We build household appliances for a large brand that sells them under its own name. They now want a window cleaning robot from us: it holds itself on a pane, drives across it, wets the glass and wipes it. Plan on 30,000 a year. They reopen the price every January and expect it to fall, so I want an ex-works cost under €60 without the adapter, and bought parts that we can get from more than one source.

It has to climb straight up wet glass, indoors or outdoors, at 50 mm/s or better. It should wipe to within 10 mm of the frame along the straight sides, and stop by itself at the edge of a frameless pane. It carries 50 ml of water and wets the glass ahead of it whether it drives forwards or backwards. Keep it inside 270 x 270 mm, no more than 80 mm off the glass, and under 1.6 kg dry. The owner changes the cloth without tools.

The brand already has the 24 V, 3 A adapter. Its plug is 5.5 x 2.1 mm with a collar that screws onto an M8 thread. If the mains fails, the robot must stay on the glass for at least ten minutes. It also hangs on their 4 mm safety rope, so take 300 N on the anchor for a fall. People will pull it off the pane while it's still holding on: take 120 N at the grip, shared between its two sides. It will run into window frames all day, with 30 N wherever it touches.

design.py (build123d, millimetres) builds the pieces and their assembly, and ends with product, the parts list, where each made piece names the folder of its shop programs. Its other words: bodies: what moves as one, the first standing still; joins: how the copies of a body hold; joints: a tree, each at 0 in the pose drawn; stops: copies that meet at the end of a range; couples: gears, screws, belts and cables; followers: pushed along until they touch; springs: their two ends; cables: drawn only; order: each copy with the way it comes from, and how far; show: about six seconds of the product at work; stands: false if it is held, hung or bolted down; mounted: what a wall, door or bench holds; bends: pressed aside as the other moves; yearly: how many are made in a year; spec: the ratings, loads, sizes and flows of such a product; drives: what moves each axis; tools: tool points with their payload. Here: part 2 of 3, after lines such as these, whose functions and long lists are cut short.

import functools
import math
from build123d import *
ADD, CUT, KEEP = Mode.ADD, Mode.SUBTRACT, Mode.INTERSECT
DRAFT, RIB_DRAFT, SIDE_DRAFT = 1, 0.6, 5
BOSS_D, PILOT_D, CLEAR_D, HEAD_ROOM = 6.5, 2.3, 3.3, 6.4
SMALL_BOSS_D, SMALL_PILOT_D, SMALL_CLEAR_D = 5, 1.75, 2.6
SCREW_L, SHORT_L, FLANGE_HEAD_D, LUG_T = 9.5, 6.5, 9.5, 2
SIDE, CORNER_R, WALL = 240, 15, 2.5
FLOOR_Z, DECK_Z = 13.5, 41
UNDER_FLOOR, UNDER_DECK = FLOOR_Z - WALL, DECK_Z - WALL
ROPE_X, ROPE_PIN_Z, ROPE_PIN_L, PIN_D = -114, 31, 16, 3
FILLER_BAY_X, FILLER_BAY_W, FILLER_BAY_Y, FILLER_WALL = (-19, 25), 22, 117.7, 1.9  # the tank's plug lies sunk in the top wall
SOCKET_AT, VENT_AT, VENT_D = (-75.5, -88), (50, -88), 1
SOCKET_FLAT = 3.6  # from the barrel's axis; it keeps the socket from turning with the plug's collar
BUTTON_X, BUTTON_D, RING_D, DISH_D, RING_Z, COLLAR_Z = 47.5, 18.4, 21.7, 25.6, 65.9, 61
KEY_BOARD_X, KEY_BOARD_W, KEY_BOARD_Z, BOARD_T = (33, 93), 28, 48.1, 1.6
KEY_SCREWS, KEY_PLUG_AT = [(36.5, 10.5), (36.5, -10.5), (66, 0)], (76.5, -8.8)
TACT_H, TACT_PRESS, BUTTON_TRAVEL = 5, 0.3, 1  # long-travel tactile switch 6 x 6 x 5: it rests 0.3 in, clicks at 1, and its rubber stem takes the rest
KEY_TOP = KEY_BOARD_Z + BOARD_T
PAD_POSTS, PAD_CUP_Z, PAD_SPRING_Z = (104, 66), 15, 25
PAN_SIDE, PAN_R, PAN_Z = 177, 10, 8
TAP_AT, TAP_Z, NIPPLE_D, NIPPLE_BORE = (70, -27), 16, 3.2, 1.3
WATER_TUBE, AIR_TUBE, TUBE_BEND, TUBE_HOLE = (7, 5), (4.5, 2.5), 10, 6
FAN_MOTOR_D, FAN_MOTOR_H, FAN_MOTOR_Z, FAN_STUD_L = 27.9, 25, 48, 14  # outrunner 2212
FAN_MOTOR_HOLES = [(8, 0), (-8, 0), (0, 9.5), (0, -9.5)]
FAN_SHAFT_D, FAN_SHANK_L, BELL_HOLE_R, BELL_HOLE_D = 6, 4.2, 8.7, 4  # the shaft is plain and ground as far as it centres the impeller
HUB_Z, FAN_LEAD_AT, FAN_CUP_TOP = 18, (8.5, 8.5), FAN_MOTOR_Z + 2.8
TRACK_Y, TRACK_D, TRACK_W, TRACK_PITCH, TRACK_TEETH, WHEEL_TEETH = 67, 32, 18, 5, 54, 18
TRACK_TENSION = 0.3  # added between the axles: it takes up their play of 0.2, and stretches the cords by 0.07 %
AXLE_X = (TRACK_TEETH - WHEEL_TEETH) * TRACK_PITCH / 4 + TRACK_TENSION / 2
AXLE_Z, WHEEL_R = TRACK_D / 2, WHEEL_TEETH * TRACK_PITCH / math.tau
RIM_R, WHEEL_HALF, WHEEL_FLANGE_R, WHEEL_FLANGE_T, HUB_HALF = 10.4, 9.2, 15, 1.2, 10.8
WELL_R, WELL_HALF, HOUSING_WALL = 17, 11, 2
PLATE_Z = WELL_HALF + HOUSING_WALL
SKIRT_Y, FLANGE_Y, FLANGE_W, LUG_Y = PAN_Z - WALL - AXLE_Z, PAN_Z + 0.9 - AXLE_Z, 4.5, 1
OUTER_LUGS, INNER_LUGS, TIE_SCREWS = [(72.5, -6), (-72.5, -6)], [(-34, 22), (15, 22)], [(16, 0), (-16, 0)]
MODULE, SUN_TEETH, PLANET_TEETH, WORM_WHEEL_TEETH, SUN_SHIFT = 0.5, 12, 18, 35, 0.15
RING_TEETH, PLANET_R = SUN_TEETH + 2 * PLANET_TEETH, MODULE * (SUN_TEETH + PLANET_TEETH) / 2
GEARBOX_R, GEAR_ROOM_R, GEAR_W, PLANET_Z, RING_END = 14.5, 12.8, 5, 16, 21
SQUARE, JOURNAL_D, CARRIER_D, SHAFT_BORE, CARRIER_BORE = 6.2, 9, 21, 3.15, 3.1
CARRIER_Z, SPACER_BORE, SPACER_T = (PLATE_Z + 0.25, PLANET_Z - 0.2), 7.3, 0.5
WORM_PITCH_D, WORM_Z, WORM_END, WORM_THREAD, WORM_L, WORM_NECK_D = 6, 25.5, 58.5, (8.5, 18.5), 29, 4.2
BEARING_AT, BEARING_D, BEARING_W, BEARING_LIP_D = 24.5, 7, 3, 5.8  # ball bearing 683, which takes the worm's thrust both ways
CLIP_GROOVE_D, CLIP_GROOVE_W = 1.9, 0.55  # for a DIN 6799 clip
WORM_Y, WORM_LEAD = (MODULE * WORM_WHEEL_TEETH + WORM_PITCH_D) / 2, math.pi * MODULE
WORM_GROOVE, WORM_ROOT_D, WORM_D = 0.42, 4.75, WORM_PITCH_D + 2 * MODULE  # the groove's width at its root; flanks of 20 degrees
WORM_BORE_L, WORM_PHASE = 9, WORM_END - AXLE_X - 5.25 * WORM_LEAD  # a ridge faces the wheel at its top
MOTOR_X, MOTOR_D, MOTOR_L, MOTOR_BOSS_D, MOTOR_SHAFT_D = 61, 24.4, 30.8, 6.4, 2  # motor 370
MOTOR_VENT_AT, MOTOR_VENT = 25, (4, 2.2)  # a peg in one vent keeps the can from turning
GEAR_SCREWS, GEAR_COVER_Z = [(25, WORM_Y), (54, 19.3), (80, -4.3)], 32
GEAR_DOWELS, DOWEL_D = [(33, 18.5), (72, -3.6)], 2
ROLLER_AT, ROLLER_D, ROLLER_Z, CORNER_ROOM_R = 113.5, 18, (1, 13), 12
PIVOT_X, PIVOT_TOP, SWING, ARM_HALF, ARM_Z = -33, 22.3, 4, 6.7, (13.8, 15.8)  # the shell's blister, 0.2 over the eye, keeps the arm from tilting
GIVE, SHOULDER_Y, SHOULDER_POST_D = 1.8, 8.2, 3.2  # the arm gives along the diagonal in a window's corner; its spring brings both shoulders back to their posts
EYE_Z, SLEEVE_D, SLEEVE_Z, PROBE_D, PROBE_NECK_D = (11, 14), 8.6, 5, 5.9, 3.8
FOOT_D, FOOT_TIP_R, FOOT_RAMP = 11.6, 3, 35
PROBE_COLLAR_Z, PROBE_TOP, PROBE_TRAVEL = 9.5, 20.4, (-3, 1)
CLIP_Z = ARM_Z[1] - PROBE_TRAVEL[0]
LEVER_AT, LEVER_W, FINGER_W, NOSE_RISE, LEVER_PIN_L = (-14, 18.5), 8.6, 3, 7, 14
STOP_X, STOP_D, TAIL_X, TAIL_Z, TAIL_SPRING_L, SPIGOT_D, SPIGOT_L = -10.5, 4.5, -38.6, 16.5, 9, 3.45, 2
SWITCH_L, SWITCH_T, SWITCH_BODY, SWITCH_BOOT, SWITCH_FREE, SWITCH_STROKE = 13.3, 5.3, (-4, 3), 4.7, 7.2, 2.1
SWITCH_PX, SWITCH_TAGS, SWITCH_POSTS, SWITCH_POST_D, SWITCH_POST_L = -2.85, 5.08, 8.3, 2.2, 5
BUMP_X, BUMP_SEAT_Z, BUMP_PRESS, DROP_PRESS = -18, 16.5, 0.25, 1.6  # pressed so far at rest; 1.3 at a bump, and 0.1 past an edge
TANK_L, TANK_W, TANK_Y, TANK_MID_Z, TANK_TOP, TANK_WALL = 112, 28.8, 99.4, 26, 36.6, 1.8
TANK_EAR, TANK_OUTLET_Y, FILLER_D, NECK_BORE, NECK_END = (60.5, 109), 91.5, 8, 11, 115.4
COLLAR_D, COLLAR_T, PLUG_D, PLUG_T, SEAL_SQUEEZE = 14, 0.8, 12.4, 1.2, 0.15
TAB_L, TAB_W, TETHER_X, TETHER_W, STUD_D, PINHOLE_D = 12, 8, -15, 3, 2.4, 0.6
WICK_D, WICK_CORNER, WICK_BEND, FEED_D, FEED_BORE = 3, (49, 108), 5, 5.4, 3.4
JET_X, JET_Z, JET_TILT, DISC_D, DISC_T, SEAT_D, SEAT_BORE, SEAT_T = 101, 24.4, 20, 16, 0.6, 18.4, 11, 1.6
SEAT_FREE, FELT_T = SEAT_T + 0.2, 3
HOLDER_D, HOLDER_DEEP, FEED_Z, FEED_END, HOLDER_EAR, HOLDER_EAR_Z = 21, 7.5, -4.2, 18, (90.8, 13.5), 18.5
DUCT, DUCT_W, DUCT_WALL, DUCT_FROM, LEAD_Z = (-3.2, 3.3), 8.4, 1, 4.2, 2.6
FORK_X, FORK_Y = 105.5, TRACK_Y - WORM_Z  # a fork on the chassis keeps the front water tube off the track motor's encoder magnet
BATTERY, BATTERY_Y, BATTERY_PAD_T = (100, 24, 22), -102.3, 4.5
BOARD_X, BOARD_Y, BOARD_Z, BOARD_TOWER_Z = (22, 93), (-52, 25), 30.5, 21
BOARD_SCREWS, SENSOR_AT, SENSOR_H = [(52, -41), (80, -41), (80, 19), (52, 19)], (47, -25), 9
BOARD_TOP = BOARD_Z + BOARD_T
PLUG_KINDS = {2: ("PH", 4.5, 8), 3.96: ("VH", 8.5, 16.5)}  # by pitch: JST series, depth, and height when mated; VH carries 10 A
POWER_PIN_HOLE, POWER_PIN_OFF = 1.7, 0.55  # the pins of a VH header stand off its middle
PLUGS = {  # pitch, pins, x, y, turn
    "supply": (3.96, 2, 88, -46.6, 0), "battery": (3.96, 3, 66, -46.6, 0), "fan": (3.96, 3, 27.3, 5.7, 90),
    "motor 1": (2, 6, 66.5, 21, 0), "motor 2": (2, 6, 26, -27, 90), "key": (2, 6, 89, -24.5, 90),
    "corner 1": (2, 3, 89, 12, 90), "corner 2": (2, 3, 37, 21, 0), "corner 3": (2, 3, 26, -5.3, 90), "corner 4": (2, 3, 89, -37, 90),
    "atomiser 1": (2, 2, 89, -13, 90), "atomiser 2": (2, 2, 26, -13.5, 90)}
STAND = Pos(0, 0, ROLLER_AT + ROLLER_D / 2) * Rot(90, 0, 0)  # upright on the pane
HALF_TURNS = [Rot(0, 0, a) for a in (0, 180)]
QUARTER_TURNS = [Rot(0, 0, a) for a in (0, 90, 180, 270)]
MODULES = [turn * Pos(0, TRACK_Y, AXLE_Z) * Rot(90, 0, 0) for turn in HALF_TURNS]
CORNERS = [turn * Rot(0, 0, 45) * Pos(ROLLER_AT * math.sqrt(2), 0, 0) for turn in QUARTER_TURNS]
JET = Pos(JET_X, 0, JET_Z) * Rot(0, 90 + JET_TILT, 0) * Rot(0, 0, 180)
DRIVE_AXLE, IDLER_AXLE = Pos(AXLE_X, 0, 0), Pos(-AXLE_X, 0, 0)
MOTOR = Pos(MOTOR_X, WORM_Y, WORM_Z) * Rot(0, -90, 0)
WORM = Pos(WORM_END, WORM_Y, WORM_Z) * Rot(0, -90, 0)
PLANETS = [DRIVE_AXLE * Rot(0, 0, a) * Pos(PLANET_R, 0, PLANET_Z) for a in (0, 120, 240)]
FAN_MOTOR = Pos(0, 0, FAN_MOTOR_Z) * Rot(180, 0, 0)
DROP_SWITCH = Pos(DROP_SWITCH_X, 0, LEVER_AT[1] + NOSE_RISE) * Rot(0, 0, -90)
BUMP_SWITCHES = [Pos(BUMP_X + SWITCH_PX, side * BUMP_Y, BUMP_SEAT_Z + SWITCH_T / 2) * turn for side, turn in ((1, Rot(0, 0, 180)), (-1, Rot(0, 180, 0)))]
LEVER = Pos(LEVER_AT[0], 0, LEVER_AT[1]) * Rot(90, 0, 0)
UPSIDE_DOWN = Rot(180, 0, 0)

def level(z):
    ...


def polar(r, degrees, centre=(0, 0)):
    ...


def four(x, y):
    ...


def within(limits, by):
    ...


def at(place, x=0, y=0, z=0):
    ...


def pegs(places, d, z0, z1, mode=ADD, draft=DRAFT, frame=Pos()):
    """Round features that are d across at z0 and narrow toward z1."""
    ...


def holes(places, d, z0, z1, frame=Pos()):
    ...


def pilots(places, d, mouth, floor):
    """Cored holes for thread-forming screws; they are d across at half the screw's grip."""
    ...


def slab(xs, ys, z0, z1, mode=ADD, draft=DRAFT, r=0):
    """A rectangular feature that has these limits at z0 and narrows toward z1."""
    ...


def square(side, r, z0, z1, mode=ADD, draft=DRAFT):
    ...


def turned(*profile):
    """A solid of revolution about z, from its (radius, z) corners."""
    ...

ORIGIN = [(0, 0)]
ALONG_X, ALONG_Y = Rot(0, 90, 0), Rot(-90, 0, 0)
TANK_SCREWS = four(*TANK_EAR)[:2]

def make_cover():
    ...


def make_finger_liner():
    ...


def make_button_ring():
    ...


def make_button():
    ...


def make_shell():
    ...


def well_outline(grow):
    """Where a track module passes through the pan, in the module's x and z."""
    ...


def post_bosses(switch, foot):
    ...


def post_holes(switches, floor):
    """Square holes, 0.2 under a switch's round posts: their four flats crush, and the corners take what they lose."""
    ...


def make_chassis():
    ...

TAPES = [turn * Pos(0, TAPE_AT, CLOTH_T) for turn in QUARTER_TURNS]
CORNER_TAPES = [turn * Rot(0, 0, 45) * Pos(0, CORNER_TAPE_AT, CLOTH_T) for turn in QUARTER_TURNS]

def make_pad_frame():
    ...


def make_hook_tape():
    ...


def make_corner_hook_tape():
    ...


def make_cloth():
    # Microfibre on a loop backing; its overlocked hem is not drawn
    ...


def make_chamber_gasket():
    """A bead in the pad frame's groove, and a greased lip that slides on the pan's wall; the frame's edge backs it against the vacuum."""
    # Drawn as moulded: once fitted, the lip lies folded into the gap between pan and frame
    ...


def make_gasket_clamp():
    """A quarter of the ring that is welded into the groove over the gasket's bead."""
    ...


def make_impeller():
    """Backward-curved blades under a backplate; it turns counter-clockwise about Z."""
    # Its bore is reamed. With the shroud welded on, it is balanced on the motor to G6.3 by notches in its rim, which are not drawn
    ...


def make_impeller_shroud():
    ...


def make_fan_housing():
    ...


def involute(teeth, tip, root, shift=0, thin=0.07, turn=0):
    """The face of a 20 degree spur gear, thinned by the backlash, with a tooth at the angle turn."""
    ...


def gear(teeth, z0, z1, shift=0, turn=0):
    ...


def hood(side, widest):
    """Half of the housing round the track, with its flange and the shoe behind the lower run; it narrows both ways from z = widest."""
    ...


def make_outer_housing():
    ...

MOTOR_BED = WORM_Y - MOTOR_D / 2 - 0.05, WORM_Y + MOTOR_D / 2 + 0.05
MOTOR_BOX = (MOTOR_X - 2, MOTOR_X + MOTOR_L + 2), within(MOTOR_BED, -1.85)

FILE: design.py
BEARING_BOX = (WORM_END - WORM_L - 2.3, WORM_END - BEARING_AT + 3), (WORM_Y - BEARING_D / 2 - 1.9, WORM_Y + BEARING_D / 2 + 1.9)
WORM_ROOM = (WORM_END - WORM_THREAD[1] - 1.5, MOTOR_X - 2), (4.4, WORM_Y + WORM_D / 2 + 0.8)
GEAR_FLANGE = (AXLE_X - GEARBOX_R - 2, AXLE_X + GEARBOX_R + 2), (FLANGE_Y, FLANGE_Y + LUG_T + 0.2)


def gear_case(z0, gears_end, motor_end):
    """The outside of one half of the gear case, from z0 on."""
    with BuildPart() as case:
        pegs([(AXLE_X, 0)], 2 * GEARBOX_R, z0, gears_end, draft=RIB_DRAFT)
        slab((WORM_ROOM[0][0] - 2, MOTOR_X), (2.5, WORM_ROOM[1][1] + 1.9), z0, gears_end, draft=RIB_DRAFT, r=1)
        slab(*BEARING_BOX, z0, gears_end, draft=RIB_DRAFT, r=1)
        slab(*MOTOR_BOX, z0, motor_end, draft=RIB_DRAFT, r=1.5)
    return case.part


def encoder_opening(side):
    with BuildPart() as opening:
        slab((MOTOR_X + MOTOR_L - 1, MOTOR_X + MOTOR_L + 3), within(MOTOR_BED, 3), WORM_Z, WORM_Z + side * 9.5, draft=3)
    return opening.part


def motor_bed(side):
    """Cuts the motor's bed and the seat of the worm's bearing into one half of the gear case."""
    slab((MOTOR_X - 0.1, MOTOR_X + MOTOR_L + 0.2), MOTOR_BED, WORM_Z, WORM_Z + side * (MOTOR_D / 2 + 0.05), CUT, RIB_DRAFT)
    add(encoder_opening(side), mode=CUT)
    holes(ORIGIN, MOTOR_BOSS_D + 0.1, -1, 2.6, MOTOR)
    holes(ORIGIN, BEARING_LIP_D, WORM_THREAD[1], WORM_L + 0.5, WORM)
    holes(ORIGIN, BEARING_D, BEARING_AT - 0.03, BEARING_AT + BEARING_W + 0.03, WORM)


def make_inner_housing():
    ring = MODULE * RING_TEETH / 2
    with BuildPart() as pocket:  # cores the worm's room down to the plate
        slab(*(within(limits, 0.1) for limits in WORM_ROOM), RING_END, PLATE_Z, draft=RIB_DRAFT)
        pegs([(AXLE_X, 0)], 2 * GEARBOX_R - 0.4, PLATE_Z, RING_END, CUT, RIB_DRAFT)
    with BuildPart() as housing:
        add(hood(1, WELL_HALF))
        add(gear_case(WELL_HALF, WORM_Z, WORM_Z))
        slab(*GEAR_FLANGE, WELL_HALF, WORM_Z, draft=RIB_DRAFT)
        pegs(GEAR_SCREWS, SMALL_BOSS_D + 0.6, WELL_HALF, WORM_Z, draft=RIB_DRAFT)
        pegs(GEAR_DOWELS, DOWEL_D + 2.8, WELL_HALF, WORM_Z, draft=RIB_DRAFT)
        pegs(GEAR_DOWELS, DOWEL_D + 0.06, WORM_Z, PLATE_Z, CUT, RIB_DRAFT)
        pegs([(sum(BEARING_BOX[0]) / 2, WORM_Y + 0.5)], BEARING_D - 0.5, WELL_HALF, WORM_Z - BEARING_D / 2 - 2, CUT)  # cores the bearing's pedestal
        spaces = lambda z, more: Pos(AXLE_X, 0, z) * involute(RING_TEETH, ring + 1.1 * MODULE + more, ring - 0.8 * MODULE + more, -SUN_SHIFT, -0.08 - 2.2 * more, 180 / RING_TEETH)
        add(Solid.make_loft([spaces(CARRIER_Z[1], -0.03).outer_wire(), spaces(RING_END, 0.03).outer_wire()], ruled=True), mode=CUT)  # the ring gear, with draft
        pegs([(AXLE_X, 0)], CARRIER_D + 1.8, CARRIER_Z[1], PLATE_Z, CUT)
        pegs([(AXLE_X, 0)], 2 * GEAR_ROOM_R, WORM_Z, RING_END, CUT, RIB_DRAFT)
        slab(*WORM_ROOM, WORM_Z, RING_END, CUT, RIB_DRAFT)
        add(pocket.part, mode=CUT)
        motor_bed(-1)
        pegs([(MOTOR_X + MOTOR_VENT_AT, WORM_Y)], MOTOR_VENT[1] - 0.2, PLATE_Z, WORM_Z - MOTOR_D / 2 + 1.2)
        holes([(AXLE_X, 0)], JOURNAL_D + 0.2, WELL_HALF, PLATE_Z)
        pilots(GEAR_SCREWS, SMALL_PILOT_D, WORM_Z, PLATE_Z)
        pegs([(-AXLE_X, 0)], 7, PLATE_Z - 0.5, PLATE_Z + 2.5)
        holes([(-AXLE_X, 0)], PIN_D + 0.05, WELL_HALF, PLATE_Z + 1)
        pegs(TIE_SCREWS, BOSS_D + 0.2, WELL_HALF, -1, draft=RIB_DRAFT)
        pilots(TIE_SCREWS, PILOT_D, -1, WELL_HALF)
        for x, z in INNER_LUGS:
            slab((x - 4.5, x + 4.5), (LUG_Y, LUG_Y + LUG_T + 0.3), PLATE_Z - 0.5, z + 4, draft=RIB_DRAFT)
        holes([(x, -z) for x, z in INNER_LUGS], CLEAR_D, 0, LUG_Y + 4, ALONG_Y)
    return housing.part


def make_gear_cover():
    floor = GEAR_COVER_Z - HOUSING_WALL
    with BuildPart() as cover:
        add(gear_case(WORM_Z, GEAR_COVER_Z, WORM_Z + MOTOR_D / 2 + HOUSING_WALL))
        slab(*GEAR_FLANGE, WORM_Z, GEAR_COVER_Z + FLANGE_W, draft=RIB_DRAFT)
        pegs(GEAR_SCREWS, SMALL_BOSS_D + 0.6, WORM_Z, WORM_Z + 3, draft=RIB_DRAFT)
        pegs(GEAR_DOWELS, DOWEL_D + 2.5, WORM_Z, WORM_Z + 2, draft=RIB_DRAFT)
        add([Pos(x, y, WORM_Z) * turned((0, 0), (DOWEL_D / 2, 0), (DOWEL_D / 2 - 0.03, -2.5), (DOWEL_D / 2 - 0.4, -3), (0, -3)) for x, y in GEAR_DOWELS])
        pegs(GEAR_SCREWS, SMALL_BOSS_D - 0.4, GEAR_COVER_Z + 10, WORM_Z + 3, CUT, RIB_DRAFT)
        pegs([(AXLE_X, 0)], 2 * GEAR_ROOM_R, WORM_Z, floor, CUT, RIB_DRAFT)
        slab(*WORM_ROOM, WORM_Z, floor, CUT, RIB_DRAFT)
        motor_bed(1)
        pegs([(AXLE_X, 0)], 7, floor + 0.5, WORM_Z + GEAR_W / 2 + 0.3)
        holes([(AXLE_X, 0)], PIN_D + 0.05, WORM_Z, floor + 0.8)
        holes(GEAR_SCREWS, SMALL_CLEAR_D, WORM_Z, GEAR_COVER_Z)
    return cover.part


def make_well_gasket():
    with BuildPart() as gasket:
        with BuildSketch():
            add(well_outline(FLANGE_W))
            add(well_outline(0.3), mode=CUT)
        extrude(amount=1.5)
    return gasket.part


def track_point(s, h):
    """The point s along the track's pitch line from the top of the idler, and h outside it."""
    run, turn = 2 * AXLE_X, math.pi * WHEEL_R
    side, s = (1, -1)[int(s // (run + turn)) % 2], s % (run + turn)
    x, y = (s - AXLE_X, WHEEL_R + h) if s < run else polar(WHEEL_R + h, 90 - math.degrees((s - run) / WHEEL_R), (AXLE_X, 0))
    return side * x, side * y


def make_track():
    """A bought timing belt with cords along its pitch line, and a soft back that grips wet glass."""
    tooth = [(-1.3, -0.5), (-0.85, -1.7), (0.85, -1.7), (1.3, -0.5)]  # T5 tooth form
    pitch = TRACK_PITCH + 2 * TRACK_TENSION / TRACK_TEETH
    with BuildPart() as track:
        with BuildSketch():
            SlotCenterToCenter(2 * AXLE_X, TRACK_D)
            Polygon(*[track_point((k + 0.5) * pitch + s, h) for k in range(TRACK_TEETH) for s, h in tooth][::-1], align=None, mode=CUT)
        extrude(amount=TRACK_W / 2, both=True)
    return track.part


def toothed_wheel():
    """Rim, web and inboard flange, which drive wheel and idler share."""
    with BuildPart() as wheel:
        for z, less in ((WHEEL_HALF, 0), (-WHEEL_HALF, 0.2)):
            groove = [(-1.5 - less, -0.5 - less), (-1 - less, -1.85 - less), (1 + less, -1.85 - less), (1.5 + less, -0.5 - less)]
            with BuildSketch(level(z)):
                Polygon(*[polar(WHEEL_R + h, 90 + math.degrees(((k + 0.5) * TRACK_PITCH + s) / WHEEL_R)) for k in range(WHEEL_TEETH) for s, h in groove], align=None)
        loft(ruled=True)
        pegs(ORIGIN, 2 * WHEEL_FLANGE_R, WHEEL_HALF, WHEEL_HALF + WHEEL_FLANGE_T, draft=0)
        pegs(ORIGIN, 2 * RIM_R, HUB_HALF, 1, CUT, RIB_DRAFT)
        holes(ORIGIN, 2 * RIM_R, -WHEEL_HALF, -WHEEL_HALF + 3)
        pegs(ORIGIN, 2 * RIM_R, -WHEEL_HALF + 3, -1, CUT, RIB_DRAFT)
        pegs(ORIGIN, 7, -1, -HUB_HALF, draft=RIB_DRAFT)
    return wheel.part


def make_drive_wheel():
    with BuildPart() as wheel:
        add(toothed_wheel())
        pegs(ORIGIN, 12.4, 1, HUB_HALF, draft=RIB_DRAFT)
        square(SQUARE + 0.32, 0.4, HUB_HALF, 1.5, CUT, RIB_DRAFT)
        holes(ORIGIN, SHAFT_BORE, -HUB_HALF, HUB_HALF)
    return wheel.part


def make_idler():
    with BuildPart() as wheel:
        add(toothed_wheel())
        pegs(ORIGIN, 7, 1, HUB_HALF, draft=RIB_DRAFT)
        holes(ORIGIN, SHAFT_BORE, -HUB_HALF, HUB_HALF)
        for side in (1, -1):
            pegs(ORIGIN, SHAFT_BORE + 0.18, side * HUB_HALF, side * 3, CUT, RIB_DRAFT)
    return wheel.part


def make_wheel_cover():
    r, face = RIM_R - 0.04, -WHEEL_HALF - WHEEL_FLANGE_T
    with BuildPart() as cover:
        add(turned((4, face), (WHEEL_FLANGE_R, face), (WHEEL_FLANGE_R, -WHEEL_HALF), (r, -WHEEL_HALF), (r, -WHEEL_HALF + 2.4), (r - 0.4, -WHEEL_HALF + 2.8),
                   (r - 1.4, -WHEEL_HALF + 2.8), (r - 1.5, -WHEEL_HALF), (4, -WHEEL_HALF)))
    return cover.part


def make_carrier():
    """Oil-filled bronze, so that it is its own bearing on the locating shaft."""
    with BuildPart() as carrier:
        pegs(ORIGIN, CARRIER_D, *CARRIER_Z, draft=0)
        pegs(ORIGIN, JOURNAL_D, CARRIER_Z[0], HUB_HALF + 0.1, draft=0)
        square(SQUARE, 0.6, HUB_HALF + 0.1, 4, draft=0)
        pegs([polar(PLANET_R, a) for a in (0, 120, 240)], PIN_D, CARRIER_Z[1], RING_END - 0.2, draft=0)
        holes(ORIGIN, CARRIER_BORE, 0, RING_END)
    return carrier.part


def make_planet():
    with BuildPart() as planet:
        gear(PLANET_TEETH, 0, GEAR_W - 0.1, -SUN_SHIFT, 180 / PLANET_TEETH)
        holes(ORIGIN, 6.8, GEAR_W - 0.6, GEAR_W)  # keeps the gate's scar off the running face
        holes(ORIGIN, SHAFT_BORE, 0, GEAR_W)
    return planet.part


def make_worm_wheel():
    """Worm wheel and sun gear in one."""
    # The wheel's teeth are right-hand helical, hobbed at the worm's lead angle; the case is packed with silicone grease with PTFE
    low, high, r = WORM_Z - GEAR_W / 2, WORM_Z + GEAR_W / 2, MODULE * WORM_WHEEL_TEETH / 2
    twist = math.degrees(GEAR_W * MODULE / WORM_PITCH_D / r)
    teeth = involute(WORM_WHEEL_TEETH, r + MODULE, r - 1.25 * MODULE, turn=90 + 180 / WORM_WHEEL_TEETH - twist / 2)
    with BuildPart() as wheel:
        add(Solid.make_loft([(Pos(0, 0, z) * Rot(0, 0, turn) * teeth).outer_wire() for z, turn in ((low, 0), (high, twist))], ruled=True))
        holes(ORIGIN, 13, high - 2.6, high)
        pegs(ORIGIN, 6.5, high - 2.6, high, draft=0)
        pegs(ORIGIN, 10, low, RING_END + 0.7, draft=0)
        gear(SUN_TEETH, PLANET_Z, RING_END + 0.7, SUN_SHIFT)
        holes(ORIGIN, SHAFT_BORE, PLANET_Z, high + 1)
    return wheel.part


def make_spacer_plate():
    with BuildPart() as plate:
        with BuildSketch():
            Circle(CARRIER_D / 2)
            Circle(SPACER_BORE / 2, mode=CUT)
        extrude(amount=SPACER_T)
    return plate.part


def make_worm():
    """Single start, right hand, lead angle 4.8 degrees: it locks itself."""
    start, end = WORM_THREAD
    root, tip, bore, neck, seat = WORM_ROOT_D / 2, WORM_D / 2, MOTOR_SHAFT_D / 2, WORM_NECK_D / 2, PIN_D / 2
    clip = BEARING_AT + BEARING_W
    mouth = WORM_GROOVE / 2 + (tip + 0.2 - root) * math.tan(math.radians(20))
    section = Face(Wire.make_polygon([(root, 0, -WORM_GROOVE / 2), (tip + 0.2, 0, -mouth), (tip + 0.2, 0, mouth), (root, 0, WORM_GROOVE / 2)]))
    groove = Solid.sweep(section, Edge.make_helix(WORM_LEAD, WORM_LEAD, root), is_frenet=True)
    with BuildPart() as worm:
        add(Rot(0, 0, 50) * turned((bore + 0.2, 0), (neck, 0), (neck, start), (tip, start), (tip, end), (neck, end), (neck, BEARING_AT), (seat, BEARING_AT),
                                   (seat, clip), (CLIP_GROOVE_D / 2, clip), (CLIP_GROOVE_D / 2, clip + CLIP_GROOVE_W), (seat, clip + CLIP_GROOVE_W), (seat, WORM_L - 0.4), (seat - 0.4, WORM_L),
                                   (0, WORM_L), (0, WORM_BORE_L + 0.55), (bore, WORM_BORE_L), (bore, 0.2)))
        for k in range(1, 10):
            add(Pos(0, 0, WORM_PHASE + k * WORM_LEAD) * groove, mode=CUT, clean=False)
    return worm.part


# ---------------------------------------------------------------- corner unit

def pivot_slot(width, z0, z1, mode=ADD):
    """Round the pivot post, and as much longer as the arm gives."""
    with BuildSketch(level(z0)) as outline:
        SlotCenterPoint((PIVOT_X + GIVE / 2 - 0.2, 0), (PIVOT_X - 0.3, 0), width)
    extrude(outline.sketch, z1 - z0, taper=RIB_DRAFT, mode=mode)


def make_corner_arm():
    low, high = ARM_Z
    lever_x, lever_z = LEVER_AT
    wing, spigot = SHOULDER_Y + 1.8, SPIGOT_D / 2
    with BuildPart() as arm:
        with BuildSketch(level(low)):
            side = [(TAIL_X + 1, 3), (PIVOT_X - 2.5, wing), (PIVOT_X, wing), (PIVOT_X, 4), (PIVOT_X + 7, ARM_HALF), (STOP_X + 3, ARM_HALF), (-3, 5)]
            Polygon(*[(x, -y) for x, y in side], *side[::-1], align=None)
        extrude(amount=high - low)
        pegs(ORIGIN, 13, low, high, draft=0)
        pegs(ORIGIN, 13, low, EYE_Z[0])
        holes(ORIGIN, SLEEVE_D + 0.06, *EYE_Z)
        holes(ORIGIN, PIN_D + 0.3, low, high)
        pivot_slot(BOSS_D + 3.5, low, PIVOT_TOP - 0.2)
        slab((TAIL_X, TAIL_X + 1.8), (-2.6, 2.6), low, TAIL_Z + 2.6, draft=0)  # the spring's seat, and a spigot that grips its bore
        add(Pos(TAIL_X, 0, TAIL_Z) * Rot(0, -90, 0) * turned((0, 0), (spigot, 0), (spigot, SPIGOT_L - 0.6), (spigot - 0.4, SPIGOT_L), (0, SPIGOT_L)))
        pivot_slot(BOSS_D + 0.3, low, PIVOT_TOP, CUT)
        for side in (1, -1):  # cheeks that carry the lever and work the bump switches
            slab((PIVOT_X + 7, lever_x + 2.4), (side * ARM_HALF, side * (LEVER_W / 2 + 0.2)), high, lever_z + 2.5, draft=RIB_DRAFT)
        post_bosses(DROP_SWITCH, high)
        post_holes([DROP_SWITCH], low)
        holes([(lever_x, -lever_z)], 2, -ARM_HALF, ARM_HALF, ALONG_Y)
    return arm.part


def make_corner_sleeve():
    r, bore, top = SLEEVE_D / 2, PROBE_D / 2 + 0.15, EYE_Z[1]
    with BuildPart() as sleeve:
        add(turned((bore + 0.12, SLEEVE_Z), (6, SLEEVE_Z), (6, SLEEVE_Z + 1.2), (r + 0.06, SLEEVE_Z + 1.2), (r, EYE_Z[0]), (r, top - 0.3), (r - 0.3, top), (bore, top)))
    return sleeve.part


def make_corner_roller():
    r, bore, (low, high), hub = ROLLER_D / 2, SLEEVE_D / 2 + 0.15, ROLLER_Z, (SLEEVE_Z + 1.4, EYE_Z[0] - 0.2)
    web, rim = within(hub, 1.3), 2
    with BuildPart() as roller:
        add(turned((r - 1.4, low), (r - 0.4, low), (r, low + 0.4), (r - 0.12, high - 0.3), (r - 0.4, high), (r - rim, high), (r - rim - 0.1, web[1]), (6, web[1]), (6, hub[1]), (bore, hub[1]),
                   (bore + 0.06, hub[0]), (6, hub[0]), (6, web[0]), (r - 1.5, web[0])))
    return roller.part


def make_drop_probe():
    """Its conical foot is higher than its drop, so that it rides back up over the edge of the glass."""
    r, neck, groove, shoulder = PROBE_D / 2, PROBE_NECK_D / 2, CLIP_GROOVE_D / 2, EYE_Z[1] - PROBE_TRAVEL[1]
    blend = polar(FOOT_TIP_R, FOOT_RAMP - 90, (0, FOOT_TIP_R))
    rim = blend[1] + (FOOT_D / 2 - blend[0]) * math.tan(math.radians(FOOT_RAMP))
    with BuildPart() as probe:
        with BuildSketch(Plane.XZ):
            with BuildLine():
                RadiusArc((0, 0), blend, -FOOT_TIP_R)
                Polyline(blend, (FOOT_D / 2, rim), (FOOT_D / 2, rim + 0.4), (neck, rim + 0.4), (neck, PROBE_COLLAR_Z - 1.6), (r, PROBE_COLLAR_Z - 1.2), (r, PROBE_COLLAR_Z), (neck, PROBE_COLLAR_Z),
                         (neck, shoulder), (PIN_D / 2, shoulder), (PIN_D / 2, CLIP_Z), (groove, CLIP_Z), (groove, CLIP_Z + CLIP_GROOVE_W), (PIN_D / 2, CLIP_Z + CLIP_GROOVE_W),
                         (PIN_D / 2, PROBE_TOP - 0.3), (PIN_D / 2 - 0.3, PROBE_TOP), (0, PROBE_TOP), (0, 0))
            make_face()
        revolve(axis=Axis.Z)
    return probe.part


def make_probe_lever():
    """A bell crank of 2 to 1: the probe lifts its finger, and its nose holds the drop switch in."""
    reach, rise = -LEVER_AT[0], PROBE_TOP - LEVER_AT[1] + 1.05
    with BuildPart() as lever:
        with BuildSketch():
            Circle(2.1)
            Polygon((-0.7, 0), (1.8, 0), (0.8, NOSE_RISE), (-0.7, NOSE_RISE), align=None)
            with Locations((0, NOSE_RISE)):
                Circle(1)
        extrude(amount=LEVER_W / 2, both=True, taper=RIB_DRAFT)
        with BuildSketch():
            Polygon((0, 0.6), (4, rise - 0.6), (reach, rise - 0.6), (reach, rise + 0.9), (0, rise + 1.9), align=None)
            with Locations((reach, rise)):
                Circle(1)
        extrude(amount=FINGER_W / 2, both=True)
        holes(ORIGIN, 2.15, -LEVER_W, LEVER_W)
    return lever.part


def coil(outer, wire, length):
    with BuildPart() as spring:
        pegs(ORIGIN, outer, 0, length, draft=0)
        holes(ORIGIN, outer - 2 * wire, 0, length)
    return spring.part


# Outside diameter, wire, fitted length, free length, active coils
PAD_SPRING = 10, 0.6, PAD_SPRING_Z - PAD_CUP_Z, 15.5, 5  # 1.5 N each: the vacuum does most of the pressing
CENTRING_SPRING = 4.6, 0.6, TAIL_SPRING_L, 10.6, 7  # 4 N, which is 1 N across the roller
PROBE_SPRING = 5.5, 0.3, EYE_Z[1] - PROBE_COLLAR_Z, 9.5, 5


def make_pad_spring():
    return coil(*PAD_SPRING[:3])


def make_centring_spring():
    return coil(*CENTRING_SPRING[:3])


def make_probe_spring():
    return coil(*PROBE_SPRING[:3])


# ---------------------------------------------------------------- spray

TANK_XS, TANK_YS = (-TANK_L / 2, TANK_L / 2), (TANK_Y - TANK_W / 2, TANK_Y + TANK_W / 2)
OUTLET_END = TANK_L / 2 + 7


def barb(start, end):
    """A nipple along z for the water tube."""
    r = FEED_D / 2
    return turned((0, start), (r, start), (r, end - 3), (r + 0.3, end - 3), (r + 0.3, end - 2.6), (r - 0.2, end), (0, end))


def make_tank():
    """Holds 57 ml. Two posts keep the wick in its far corners, so that it lies in the water at every heading."""
    post = polar(WICK_BEND - WICK_D, 45, [v - WICK_BEND for v in WICK_CORNER])
    with BuildPart() as tank:
        for end in (FLOOR_Z, TANK_TOP):
            slab(TANK_XS, TANK_YS, TANK_MID_Z, end, draft=RIB_DRAFT, r=4)
        with BuildSketch(level(TANK_MID_Z)):
            with Locations(*[(x - math.copysign(4, x), y) for x, y in TANK_SCREWS]):
                SlotCenterToCenter(8, BOSS_D + 1)
        extrude(amount=-LUG_T)
        holes(TANK_SCREWS, CLEAR_D, FLOOR_Z, TANK_MID_Z)
        add([Pos(0, TANK_OUTLET_Y, TANK_MID_Z) * turn * ALONG_X * barb(TANK_L / 2 - 1, OUTLET_END) for turn in HALF_TURNS])
        pegs([(0, -TANK_MID_Z)], NECK_BORE + 2 * TANK_WALL, TANK_YS[1] - 1, NECK_END, draft=0, frame=ALONG_Y)
        slab(within(TANK_XS, TANK_WALL - 0.1), within(TANK_YS, TANK_WALL - 0.1), TANK_TOP, FLOOR_Z + TANK_WALL, CUT, RIB_DRAFT, 2.3)
        pegs(four(*post)[:2], WICK_D + 0.2, FLOOR_Z + TANK_WALL, TANK_TOP - 1, draft=RIB_DRAFT)
        holes([(-TANK_MID_Z, TANK_OUTLET_Y)], FEED_BORE, -OUTLET_END, OUTLET_END, ALONG_X)
        holes([(0, -TANK_MID_Z)], NECK_BORE, TANK_Y, NECK_END, ALONG_Y)
    return tank.part


def make_tank_lid():
    with BuildPart() as lid:
        slab(within(TANK_XS, 0.1), within(TANK_YS, 0.1), TANK_TOP, TANK_TOP + 1.6, r=3.9)
        slab(within(TANK_XS, TANK_WALL), within(TANK_YS, TANK_WALL), TANK_TOP, TANK_TOP - 1.5, r=2.2)  # tongue of the weld
        slab(within(TANK_XS, TANK_WALL + 1.2), within(TANK_YS, TANK_WALL + 1.2), TANK_TOP - 1.5, TANK_TOP, CUT, r=1)
    return lid.part


def make_filler_collar():
    """A grommet through shell and tank, which seals in both: what is spilt runs off outside. Its flange bears on z = 0."""
    r, bore, inside = NECK_BORE / 2 + SEAL_SQUEEZE, FILLER_D / 2, TANK_YS[1] - TANK_WALL - FILLER_BAY_Y
    with BuildPart() as collar:
        add(turned((bore + 0.4, COLLAR_T), (COLLAR_D / 2, COLLAR_T), (COLLAR_D / 2, 0), (r, 0), (r, inside), (r + 0.4, inside - 0.2), (r + 0.4, inside - 0.5), (r - 0.6, inside - 1.6),
                   (bore, inside - 1.6), (bore, COLLAR_T - 0.4)))
    return collar.part


def make_tank_plug():
    """It is peeled out by its tab, and hangs by its tether. Its head bears on z = 0."""
    r, stud, behind = FILLER_D / 2 + SEAL_SQUEEZE, STUD_D / 2, -COLLAR_T - FILLER_WALL
    with BuildPart() as plug:
        with BuildSketch():
            Circle(PLUG_D / 2)
            SlotCenterPoint(((PLUG_D - TAB_W) / 4 + TAB_L / 2, 0), (0, 0), TAB_W)
            SlotCenterPoint((TETHER_X / 2, 0), (0, 0), TETHER_W)
            with Locations((TETHER_X, 0)):
                Circle(STUD_D)
        extrude(amount=PLUG_T)
        add(turned((r, 0), (r, -3.7), (r - 0.7, -4.7), (r - 1.6, -4.7), (r - 1.7, 0)))
        add(Pos(TETHER_X, 0) * turned((0, 0), (STUD_D, 0), (STUD_D, -COLLAR_T), (stud, -COLLAR_T), (stud, behind), (stud + 0.4, behind - 0.1), (stud - 0.5, behind - 1.6), (0, behind - 1.6)))
        holes(ORIGIN, PINHOLE_D, 0, PLUG_T)  # lets air in, and is too fine for the water
    return plug.part


def atomiser_room():
    return turned((0, SEAT_T), (SEAT_D / 2 - 0.05, SEAT_T), (SEAT_D / 2 - 0.1, -SEAT_T), (6, -SEAT_T), (5.8, -HOLDER_DEEP + 1.5), (0, -HOLDER_DEEP + 1.5))


def atomiser_holder(side):
    """A cup for the mesh disc, with its feed toward side and two ears that lie level in the robot."""
    r, rim, (ear_x, ear_y) = HOLDER_D / 2, SEAT_T, HOLDER_EAR
    flat = JET.inverse()
    with BuildPart() as ears:
        with BuildSketch(Plane.XZ):
            with Locations((ear_x + 1, HOLDER_EAR_Z + 0.9)):
                Rectangle(9, 1.8)
        extrude(amount=ear_y + 2.6, both=True, taper=RIB_DRAFT)
        with BuildSketch(level(HOLDER_EAR_Z - 1)):
            with Locations((ear_x, ear_y + 3), (ear_x, -ear_y - 3)):
                SlotCenterToCenter(6, SMALL_CLEAR_D, rotation=90)
        extrude(amount=4, mode=CUT)
    with BuildPart() as holder:
        add(turned((0, -HOLDER_DEEP + 0.15), (7.4, -HOLDER_DEEP), (8, -rim - 1.8), (r, -rim - 1.6), (r - 0.1, rim), (0, rim)))
        add(flat * ears.part)
        pegs([(0, -FEED_Z)], FEED_D + 0.4, 0, side * FEED_END, draft=RIB_DRAFT, frame=ALONG_Y)  # a tapered nipple for the tube
        add(atomiser_room(), mode=CUT)
        pegs([(0, -FEED_Z)], FEED_BORE + 0.2, side * FEED_END, 0, CUT, RIB_DRAFT, ALONG_Y)
    return holder.part


def make_front_atomiser_holder():
    return atomiser_holder(-1)


def make_rear_atomiser_holder():
    return atomiser_holder(1)


def make_atomiser_seat():
    """Two of these, face to face, hold the disc's rim, squeezed by a fifth."""
    with BuildPart() as seat:
        add(turned((SEAT_BORE / 2, SEAT_FREE), (SEAT_D / 2, SEAT_FREE), (SEAT_D / 2, 0), (DISC_D / 2, 0), (DISC_D / 2, DISC_T / 2 - 0.15), (SEAT_BORE / 2, DISC_T / 2 - 0.15)))
    return seat.part


def make_felt_pad():
    """It sticks in the inner seat's bore. The wick's end lies behind it, and presses it onto the mesh."""
    with BuildPart() as pad:
        pegs(ORIGIN, SEAT_BORE + 2 * SEAL_SQUEEZE, 0, FELT_T, draft=0)
    return pad.part


def make_atomiser_retainer():
    """Its tongue centres it for the weld, and squeezes the seats. Its duct leads mist and drips out through the shell's port."""
    r, tongue, bore, mouth = HOLDER_D / 2 - 0.1, SEAT_D / 2 - 0.1, SEAT_BORE / 2, 24
    plate, roof, sides = SEAT_T + 1.2, DUCT_FROM - DUCT_WALL, (-DUCT_W / 2, DUCT_W / 2)
    outside, flat = (within(DUCT, -DUCT_WALL), within(sides, -DUCT_WALL)), JET.inverse()
    with BuildPart() as spout:  # floor and sides go on through the port
        slab((outside[0][0], DUCT[1] - 0.7), outside[1], DUCT_FROM, mouth)
        split(bisect_by=Plane(flat * Plane.YZ.offset(SIDE / 2 - 0.8).location), keep=Keep.BOTTOM)
    with BuildPart() as duct:
        slab(*outside, DUCT_FROM, mouth)
        split(bisect_by=Plane(flat * Plane.YZ.offset(SIDE / 2 - WALL - 0.4).location), keep=Keep.BOTTOM)
        add(spout.part)
        split(bisect_by=Plane(flat * level(FLOOR_Z + 0.1).location), keep=Keep.TOP)
    with BuildPart() as retainer:
        add(turned((0, SEAT_T), (tongue - 1.1, SEAT_T), (tongue - 1, SEAT_T - 0.4), (tongue - 0.1, SEAT_T - 0.4), (tongue, SEAT_T), (r, SEAT_T), (r, plate),
                   (bore + 2, plate), (bore + 1.8, DUCT_FROM), (0, DUCT_FROM)))
        slab((-2.2, 2.2), (0, r - 0.4), plate, DUCT_FROM)
        add(duct.part)
        pegs(ORIGIN, SEAT_BORE, SEAT_T, roof, CUT)
        slab((-1.1, 1.1), (0, r + 1), 0, roof, CUT)  # the disc's leads pass here, in a drop of sealant
        slab(DUCT, sides, SEAT_T, mouth, CUT)
    return retainer.part


# ---------------------------------------------------------------- boards and battery pad

def plug_pin(name, pin, off=0):
    pitch, pins, x, y, turn = PLUGS[name]
    return at(Pos(x, y) * Rot(0, 0, turn), (pin - (pins - 1) / 2) * pitch, off)[:2]


def make_main_board():
    with BuildPart() as board:
        slab(BOARD_X, BOARD_Y, 0, BOARD_T, draft=0, r=2)
        holes(BOARD_SCREWS, 3.2, 0, BOARD_T)
        holes([TAP_AT], TUBE_HOLE, 0, BOARD_T)  # the pressure tube passes here
        for name in ("supply", "battery", "fan"):
            holes([plug_pin(name, pin, POWER_PIN_OFF) for pin in range(PLUGS[name][1])], POWER_PIN_HOLE, 0, BOARD_T)
    return board.part


def make_button_board():
    with BuildPart() as board:
        slab(KEY_BOARD_X, (-KEY_BOARD_W / 2, KEY_BOARD_W / 2), 0, BOARD_T, draft=0, r=2)
        holes(KEY_SCREWS, 2.4, 0, BOARD_T)
    return board.part


def make_battery_pad():
    with BuildPart() as pad:
        with BuildSketch():
            RectangleRounded(BATTERY[0] - 16, BATTERY[1] - 4, 2)
        extrude(amount=BATTERY_PAD_T)
    return pad.part


# ---------------------------------------------------------------- bought parts

def pan_screw(d, length, head_d, head_h, point, flange=0):
    with BuildPart() as screw:
        add(turned((0, -length), (d / 2 - 0.5 * point, -length), (d / 2, -length + point), (d / 2, 0), (head_d / 2, 0), (head_d / 2, 0.55 * head_h), (0.32 * head_d, head_h), (0, head_h)))
        if flange:
            pegs(ORIGIN, flange, 0, 0.7, draft=0)
        with BuildSketch(level(head_h)):  # cross recess
            Rectangle(d, 0.22 * d)
            Rectangle(0.22 * d, d)
        extrude(amount=-0.5 * head_h, mode=CUT)
    return screw.part


def make_screw():
    return pan_screw(2.9, SCREW_L, 5.5, 2.4, 2.3)


def make_flanged_screw():
    return pan_screw(2.9, SCREW_L, 5.5, 2.4, 2.3, FLANGE_HEAD_D)


def make_small_screw(length=SCREW_L):
    return pan_screw(2.2, length, 4.2, 1.8, 1.76)


def make_fan_motor_screw():
    return pan_screw(3, 6, 5.6, 2.4, 0.4)


def make_pin(d, length):
    with BuildPart() as pin:
        pegs(ORIGIN, d, 0, length, draft=0)
        chamfer(pin.edges().filter_by(GeomType.CIRCLE), d / 10)
    return pin.part

def make_lever_pin():
    with BuildPart() as pin:
        add(make_pin(2, LEVER_PIN_L))
        pegs(ORIGIN, 2.1, 0.2, 2.2, draft=0)  # the knurl, at its mean diameter
    return pin.part


def hexagon_nut(across, high, thread):
    with BuildPart() as nut:
        with BuildSketch():
            RegularPolygon(across / 2, 6, major_radius=False, rotation=30)
        extrude(amount=high)
        add(turned((0, 0), (across / 2, 0), (0.6 * across, 0.6), (0.6 * across, high - 0.6), (across / 2, high), (0, high)), mode=KEEP)
        holes(ORIGIN, thread, 0, high)
    return nut.part


def make_impeller_nut():
    with BuildPart() as nut:
        add(hexagon_nut(10, 5.2, 6))
        add(turned((3, 5.2), (4.7, 5.2), (4, 7), (3, 7)))  # nylon insert
    return nut.part


def make_socket_nut():
    return hexagon_nut(10, 2, 8)


def make_dc_socket():
    """Takes a 5.5 x 2.1 plug, whose collar screws onto the M8 barrel. Its flange bears on z = 0 from below."""
    with BuildPart() as socket:
        add(turned((0, -8), (4.3, -8), (4.3, -1.5), (5.5, -1.5), (5.5, 0), (4, 0), (4, 8.2), (3.7, 8.5), (2.9, 8.5), (2.9, -1), (1, -1), (1, 6), (0.5, 6.5), (0, 6.5)))
        slab((-5, 5), (-5, -SOCKET_FLAT), 0, 9, CUT, 0)
        with Locations((0, 2.5, -8), (0, -2.5, -8)):
            Box(2.2, 0.5, 4, align=(Align.CENTER, Align.CENTER, Align.MAX))  # solder tags
    return socket.part


def make_e_clip():
    with BuildPart() as clip:
        with BuildSketch():
            Circle(2.25)
            Circle(0.95, mode=CUT)
            Polygon((0, -0.8), (2.5, -0.9), (2.5, 0.9), (0, 0.8), align=None, mode=CUT)
        extrude(amount=0.5)
    return clip.part


def make_bearing_ring(bore, d):
    with BuildPart() as ring:
        pegs(ORIGIN, d, 0, BEARING_W, draft=0)
        holes(ORIGIN, bore, 0, BEARING_W)
        chamfer(ring.edges().filter_by(GeomType.CIRCLE), 0.1)
    return ring.part


def make_track_motor():
    with BuildPart() as motor:
        pegs(ORIGIN, MOTOR_D, 0, -MOTOR_L, draft=0)
        fillet(motor.faces().sort_by(Axis.Z)[-1].edges(), 0.9)
        with Locations(*[(side * MOTOR_D / 2, 0, -MOTOR_VENT_AT) for side in (1, -1)]):
            Box(3, MOTOR_VENT[1], MOTOR_VENT[0], mode=CUT)
        pegs(ORIGIN, MOTOR_BOSS_D, 0, 2, draft=0)
        pegs(ORIGIN, MOTOR_BOSS_D, -MOTOR_L, -MOTOR_L - 2.4, draft=0)
        slab((-8.5, 8.5), (-8.5, 8.5), -MOTOR_L - 2.4, -MOTOR_L - 3.4, draft=0, r=3)  # encoder board
        slab((-5.5, 5.5), (5.7, 8.5), -MOTOR_L - 3.4, -MOTOR_L - 6.4, draft=0)  # its socket
        slab((-2, 2), (-7.2, -5.7), -MOTOR_L - 3.4, -MOTOR_L - 6, draft=0)  # Hall sensor
        holes(ORIGIN, MOTOR_SHAFT_D + 0.1, 2, -MOTOR_L - 4)
    return motor.part


def make_track_motor_shaft():
    with BuildPart() as shaft:
        pegs(ORIGIN, MOTOR_SHAFT_D, -MOTOR_L - 4, 3, draft=0)
        pegs(ORIGIN, MOTOR_SHAFT_D + 0.05, 3, 10, draft=0)  # knurl
        pegs(ORIGIN, 10, -MOTOR_L - 3.8, -MOTOR_L - 6.3, draft=0)  # encoder magnet
        chamfer(shaft.edges().group_by(Axis.Z)[-1], 0.2)
    return shaft.part


def make_fan_motor_stator():
    with BuildPart() as stator:
        with BuildSketch():
            Circle(12.8)
            with PolarLocations(12.8, 3, 45, 270):  # the leads leave at the fourth corner
                Circle(4.3, mode=CUT)
        extrude(amount=3.5)
        pegs(ORIGIN, 8.8, 3.5, 4.5, draft=0)
        with BuildSketch(level(4.5)):
            Circle(11)
            with PolarLocations(9.3, 12):
                Rectangle(6.6, 0.9, mode=CUT)  # between the twelve coils
        extrude(amount=FAN_MOTOR_H - 7.5)
        holes(FAN_MOTOR_HOLES, 3, 0, 3.5)
        holes(ORIGIN, 4.5, 0, FAN_MOTOR_H)
    return stator.part


def make_fan_motor_rotor():
    r, h, shaft, end = FAN_MOTOR_D / 2, FAN_MOTOR_H, FAN_SHAFT_D / 2, FAN_MOTOR_H + FAN_STUD_L
    with BuildPart() as rotor:
        add(turned((0, 0.5), (2.2, 0.5), (2.2, h - 2.5), (11.25, h - 2.5), (11.25, 4), (r, 4), (r, h - 1.6), (r - 0.6, h - 1), (6, h - 1), (6, h), (shaft, h), (shaft, end - 0.5), (shaft - 0.5, end), (0, end)))
        holes([polar(BELL_HOLE_R, 60 * k) for k in range(6)], BELL_HOLE_D, h - 3, h)
    return rotor.part


def make_switch_case(hand):
    """The origin lies between its posts, which point along z as hand does; the plunger points to +y."""
    with BuildPart() as case:
        slab((-SWITCH_L / 2, SWITCH_L / 2), SWITCH_BODY, -SWITCH_T / 2, SWITCH_T / 2, draft=0, r=0.4)
        pegs([(SWITCH_POSTS / 2, 0), (-SWITCH_POSTS / 2, 0)], SWITCH_POST_D, 0, hand * (SWITCH_T / 2 + SWITCH_POST_L), draft=0)
        pegs([(SWITCH_PX, 0)], 4.4, SWITCH_BODY[1], SWITCH_BOOT, draft=10, frame=ALONG_Y)  # rubber boot
        holes([(SWITCH_PX, 0)], 1.8, 0.3, SWITCH_BOOT, ALONG_Y)
        with Locations(*[(x, SWITCH_BODY[0] - 1.65) for x in (-SWITCH_TAGS, 0, SWITCH_TAGS)]):
            Box(0.5, 3.3, 1.2)  # terminals
    return case.part


def make_switch_plunger():
    with BuildPart() as plunger:
        pegs([(SWITCH_PX, 0)], 1.7, 0.4 + SWITCH_STROKE, SWITCH_FREE, draft=0, frame=ALONG_Y)
        fillet(plunger.edges().group_by(Axis.Y)[-1], 0.3)
    return plunger.part


def make_tact_switch():
    with BuildPart() as switch:
        square(6, 0.3, 0, 3.5, draft=0)
        with GridLocations(6, 4, 2, 2):
            Box(1, 0.7, 0.3, align=(Align.CENTER, Align.CENTER, Align.MIN))
        holes(ORIGIN, 3.6, 1.5, 3.5)
    return switch.part


def make_tact_plunger():
    with BuildPart() as plunger:
        pegs(ORIGIN, 3.5, 1.5 + TACT_PRESS + BUTTON_TRAVEL, TACT_H, draft=0)
    return plunger.part


def make_atomiser_disc():
    with BuildPart() as disc:
        add(turned((0, -DISC_T / 2), (DISC_D / 2, -DISC_T / 2), (DISC_D / 2, DISC_T / 2), (4, DISC_T / 2), (4, 0), (0, 0)))  # piezo ring on a steel mesh
    return disc.part


def make_battery():
    with BuildPart() as battery:
        Box(*BATTERY, align=(Align.CENTER, Align.CENTER, Align.MIN))
        fillet(battery.edges(), 1.5)
    return battery.part


def make_pressure_sensor():
    with BuildPart() as sensor:
        square(7, 0.4, 0, 3.5, draft=0)
        pegs(ORIGIN, NIPPLE_D, 3.5, SENSOR_H, draft=0)
        holes(ORIGIN, 1, 3.5, SENSOR_H)
    return sensor.part


def make_connector(pitch, pins):
    """A JST header with its keyed plug in it."""
    _, depth, high = PLUG_KINDS[pitch]
    half, deep = (pins + (pitch == 2)) * pitch / 2 - 0.05, depth / 2
    with BuildPart() as connector:
        slab((-half, half), (-deep, deep), 0, high - 2, draft=0)
        slab((-half + 0.5, half - 0.5), (-deep + 0.6, deep - 0.6), high - 2, high, draft=0)
        slab((-0.5, 0.5), (deep - 0.6, deep), high - 2, high, draft=0)  # key
    return connector.part


def make_side_connector():
    with BuildPart() as connector:
        slab((-7.95, 7.95), (-4.4, 1.6), 0, 5.5, draft=0)
        slab((-6.4, 6.4), (-6.4, -4.4), 0.5, 5, draft=0)
    return connector.part


def tube(size, *corners):
    with BuildPart() as hose:
        with BuildLine() as path:
            FilletPolyline(*corners, radius=TUBE_BEND)
        with BuildSketch(Plane(corners[0], z_dir=Vector(corners[1]) - Vector(corners[0]))):
            Circle(size[0] / 2)
            Circle(size[1] / 2, mode=CUT)
        sweep(path=path.wire())
    return hose.part


def make_pressure_tube():
    top = BOARD_TOP + SENSOR_H + TUBE_BEND + 1
    return tube(AIR_TUBE, (*TAP_AT, TAP_Z - 6), (*TAP_AT, top), (*SENSOR_AT, top), (*SENSOR_AT, BOARD_TOP + 4))


def water_way(side, end):
    """From the tank, over a spring tower and through the fork beside the track motor, to where an atomiser's feed is end from its axis."""
    nipple = [at(JET, 0, -y, FEED_Z) for y in (FEED_END + 4, end)]
    run = [(OUTLET_END - 6, TANK_OUTLET_Y, TANK_MID_Z), (76, TANK_OUTLET_Y, TANK_MID_Z), (96, 78, 31.3), (FORK_X, 58, 31.3), (FORK_X, FORK_Y - 4, 28), *nipple]
    return [(side * x, y, z) for x, y, z in run]


def make_front_water_tube():
    return tube(WATER_TUBE, *water_way(1, FEED_END - 5))


def make_rear_water_tube():
    return tube(WATER_TUBE, *water_way(-1, FEED_END - 5))


def make_wick():
    """One cord from atomiser to atomiser, through both tubes and round the tank. It lifts the water, and no air can lock it."""
    front, rear = (water_way(side, -4) for side in (1, -1))
    x, y = WICK_CORNER
    loop = [(u, v, TANK_MID_Z) for u, v in ((x, TANK_OUTLET_Y), (x, y), (-x, y), (-x, TANK_OUTLET_Y))]
    with BuildPart() as wick:
        with BuildLine() as path:
            FilletPolyline(*front[::-1], radius=TUBE_BEND)
            FilletPolyline(front[0], *loop, rear[0], radius=WICK_BEND)
            FilletPolyline(*rear, radius=TUBE_BEND)
        with BuildSketch(Plane(front[-1], z_dir=(0, 1, 0))):
            Circle(WICK_D / 2)
        sweep(path=path.wire())
    return wick.part


def make_tube_clip():
    r = WATER_TUBE[0] / 2
    with BuildPart() as clip:
        pegs(ORIGIN, 2 * r + 0.8, 0, 3, draft=0)
        for side in (1, -1):
            slab((0, r + 3), (side * 1.2, side * 1.6), 0, 3, draft=0)  # ears for the pliers
        holes(ORIGIN, 2 * r - 0.2, 0, 3)
    return clip.part


# ---------------------------------------------------------------- assembly

def plug_place(name):
    _, _, x, y, turn = PLUGS[name]
    return Pos(x, y, BOARD_TOP) * Rot(0, 0, turn)


def screws(places, z, turn=Pos()):
    return [STAND * Pos(x, y, z) * turn for x, y in places]


TRACKS, UNITS = [STAND * m for m in MODULES], [STAND * c for c in CORNERS]
JETS = [STAND * turn * JET for turn in HALF_TURNS]
TUBE_CLIPS = [jet * Pos(0, side * (FEED_END - 4), FEED_Z) * Rot(-90 * side, 0, 0) for jet, side in zip(JETS, (-1, 1))]
FILLER = STAND * Pos(0, FILLER_BAY_Y, TANK_MID_Z) * ALONG_Y
TACT = STAND * Pos(BUTTON_X, 0, KEY_TOP)
TAIL_SPRING, BEARING = Pos(TAIL_X, 0, TAIL_Z) * Rot(0, -90, 0), WORM * Pos(0, 0, BEARING_AT)
CONNECTORS = {"Supply connector": ["supply"], "Power connector": ["battery", "fan"], "Signal connector": ["motor 1", "motor 2", "key"],
              "Corner connector": [f"corner {k}" for k in (1, 2, 3, 4)], "Atomiser connector": ["atomiser 1", "atomiser 2"]}


def connectors(piece):
    shape = make_connector(*PLUGS[CONNECTORS[piece][0]][:2])
    return [STAND * plug_place(name) * shape for name in CONNECTORS[piece]]


def copies(shape, places):
    return [place * shape for place in places]


if __name__ == "__main__":
    screw, small_screw, short_screw, flanged_screw = make_screw(), make_small_screw(), make_small_screw(SHORT_L), make_flanged_screw()
    left_switch, right_switch, switch_plunger = make_switch_case(-1), make_switch_case(1), make_switch_plunger()
    assembly = Compound(children=[
        STAND * make_chassis(),  # Chassis-1
        STAND * make_shell(),  # Shell-1
        STAND * make_cover(),  # Cover-1
        *copies(make_finger_liner(), [STAND * turn for turn in HALF_TURNS]),  # Finger liner
        STAND * Pos(BUTTON_X, 0, 0) * make_button_ring(),  # Button ring-1
        STAND * Pos(BUTTON_X, 0, 0) * make_button(),  # Power button-1
        STAND * Pos(0, 0, KEY_BOARD_Z) * make_button_board(),  # Button board-1
        TACT * make_tact_switch(),  # Tactile switch-1
        TACT * Pos(0, 0, -TACT_PRESS) * make_tact_plunger(),  # Tactile switch plunger-1
        STAND * Pos(*KEY_PLUG_AT, KEY_TOP) * make_side_connector(),  # Button board connector-1
        STAND * Pos(*SOCKET_AT, UNDER_DECK) * make_dc_socket(),  # DC socket-1
        STAND * Pos(*SOCKET_AT, DECK_Z) * make_socket_nut(),  # Socket nut-1
        STAND * Pos(ROPE_X, 0, ROPE_PIN_Z) * make_pin(PIN_D, ROPE_PIN_L),  # Rope pin-1
        STAND * make_chamber_gasket(),  # Chamber gasket-1
        *copies(make_gasket_clamp(), [STAND * turn for turn in QUARTER_TURNS]),  # Gasket clamp
        STAND * make_pad_frame(),  # Pad frame-1
        *copies(make_pad_spring(), screws(four(*PAD_POSTS), PAD_CUP_Z)),  # Pad spring
        *copies(make_hook_tape(), [STAND * place for place in TAPES]),  # Hook tape
        *copies(make_corner_hook_tape(), [STAND * place for place in CORNER_TAPES]),  # Corner hook tape
        STAND * make_cloth(),  # Cloth-1
        STAND * make_fan_housing(),  # Fan housing-1
        STAND * FAN_MOTOR * make_fan_motor_stator(),  # Fan motor stator-1
        STAND * FAN_MOTOR * make_fan_motor_rotor(),  # Fan motor rotor-1
        STAND * make_impeller(),  # Impeller-1
        STAND * make_impeller_shroud(),  # Impeller shroud-1
        STAND * Pos(0, 0, HUB_Z) * UPSIDE_DOWN * make_impeller_nut(),  # Impeller nut-1
        *copies(make_well_gasket(), [STAND * turn * Pos(0, TRACK_Y, PAN_Z - 0.3) for turn in HALF_TURNS]),  # Well gasket
        *copies(make_inner_housing(), TRACKS),  # Inner track housing
        *copies(make_outer_housing(), TRACKS),  # Outer track housing
        *copies(make_gear_cover(), TRACKS),  # Gear cover
        *copies(make_track_motor(), [m * MOTOR for m in TRACKS]),  # Track motor
        *copies(make_track_motor_shaft(), [m * MOTOR for m in TRACKS]),  # Track motor shaft
        *copies(make_worm(), [m * WORM for m in TRACKS]),  # Worm
        *copies(make_bearing_ring(PIN_D, WORM_NECK_D + 0.2), [m * BEARING for m in TRACKS]),  # Worm bearing inner ring
        *copies(make_bearing_ring(WORM_NECK_D + 0.4, BEARING_D), [m * BEARING for m in TRACKS]),  # Worm bearing outer ring
        *copies(make_e_clip(), [m * BEARING * Pos(0, 0, BEARING_W) for m in TRACKS]),  # Worm clip
        *copies(make_worm_wheel(), [m * DRIVE_AXLE for m in TRACKS]),  # Worm wheel
        *copies(make_spacer_plate(), [m * DRIVE_AXLE * Pos(0, 0, RING_END + 0.15) for m in TRACKS]),  # Spacer plate
        *copies(make_planet(), [m * place for m in TRACKS for place in PLANETS]),  # Planet gear
        *copies(make_carrier(), [m * DRIVE_AXLE for m in TRACKS]),  # Planet carrier
        *copies(make_pin(PIN_D, 45), [m * DRIVE_AXLE * Pos(0, 0, -PLATE_Z - 1.35) for m in TRACKS]),  # Locating shaft
        *copies(make_pin(PIN_D, 28), [m * IDLER_AXLE * Pos(0, 0, -PLATE_Z - 1.25) for m in TRACKS]),  # Idler axle
        *copies(make_drive_wheel(), [m * DRIVE_AXLE for m in TRACKS]),  # Drive wheel
        *copies(make_idler(), [m * IDLER_AXLE for m in TRACKS]),  # Idler wheel
        *copies(make_wheel_cover(), [m * axle for m in TRACKS for axle in (DRIVE_AXLE, IDLER_AXLE)]),  # Wheel cover
        *copies(make_track(), TRACKS),  # Track
        *copies(make_corner_arm(), UNITS),  # Corner arm
        *copies(make_corner_sleeve(), UNITS),  # Corner sleeve
        *copies(make_corner_roller(), UNITS),  # Corner roller
        *copies(make_drop_probe(), UNITS),  # Drop probe
        *copies(make_probe_spring(), [c * Pos(0, 0, PROBE_COLLAR_Z) for c in UNITS]),  # Probe spring
        *copies(make_e_clip(), [c * Pos(0, 0, CLIP_Z) for c in UNITS]),  # Probe clip
        *copies(make_probe_lever(), [c * LEVER for c in UNITS]),  # Probe lever
        *copies(make_lever_pin(), [c * LEVER * Pos(0, 0, -LEVER_PIN_L / 2) for c in UNITS]),  # Lever pin
        *copies(left_switch, [c * DROP_SWITCH for c in UNITS]),  # Drop switch
        *copies(switch_plunger, [c * DROP_SWITCH * Pos(0, -DROP_PRESS, 0) for c in UNITS]),  # Drop switch plunger
        *copies(left_switch, [c * BUMP_SWITCHES[0] for c in UNITS]),  # Left bump switch
        *copies(switch_plunger, [c * BUMP_SWITCHES[0] * Pos(0, -BUMP_PRESS, 0) for c in UNITS]),  # Left bump switch plunger
        *copies(right_switch, [c * BUMP_SWITCHES[1] for c in UNITS]),  # Right bump switch
        *copies(switch_plunger, [c * BUMP_SWITCHES[1] * Pos(0, -BUMP_PRESS, 0) for c in UNITS]),  # Right bump switch plunger
        *copies(make_centring_spring(), [c * TAIL_SPRING for c in UNITS]),  # Centring spring
        STAND * make_tank(),  # Water tank-1
        STAND * make_tank_lid(),  # Tank lid-1
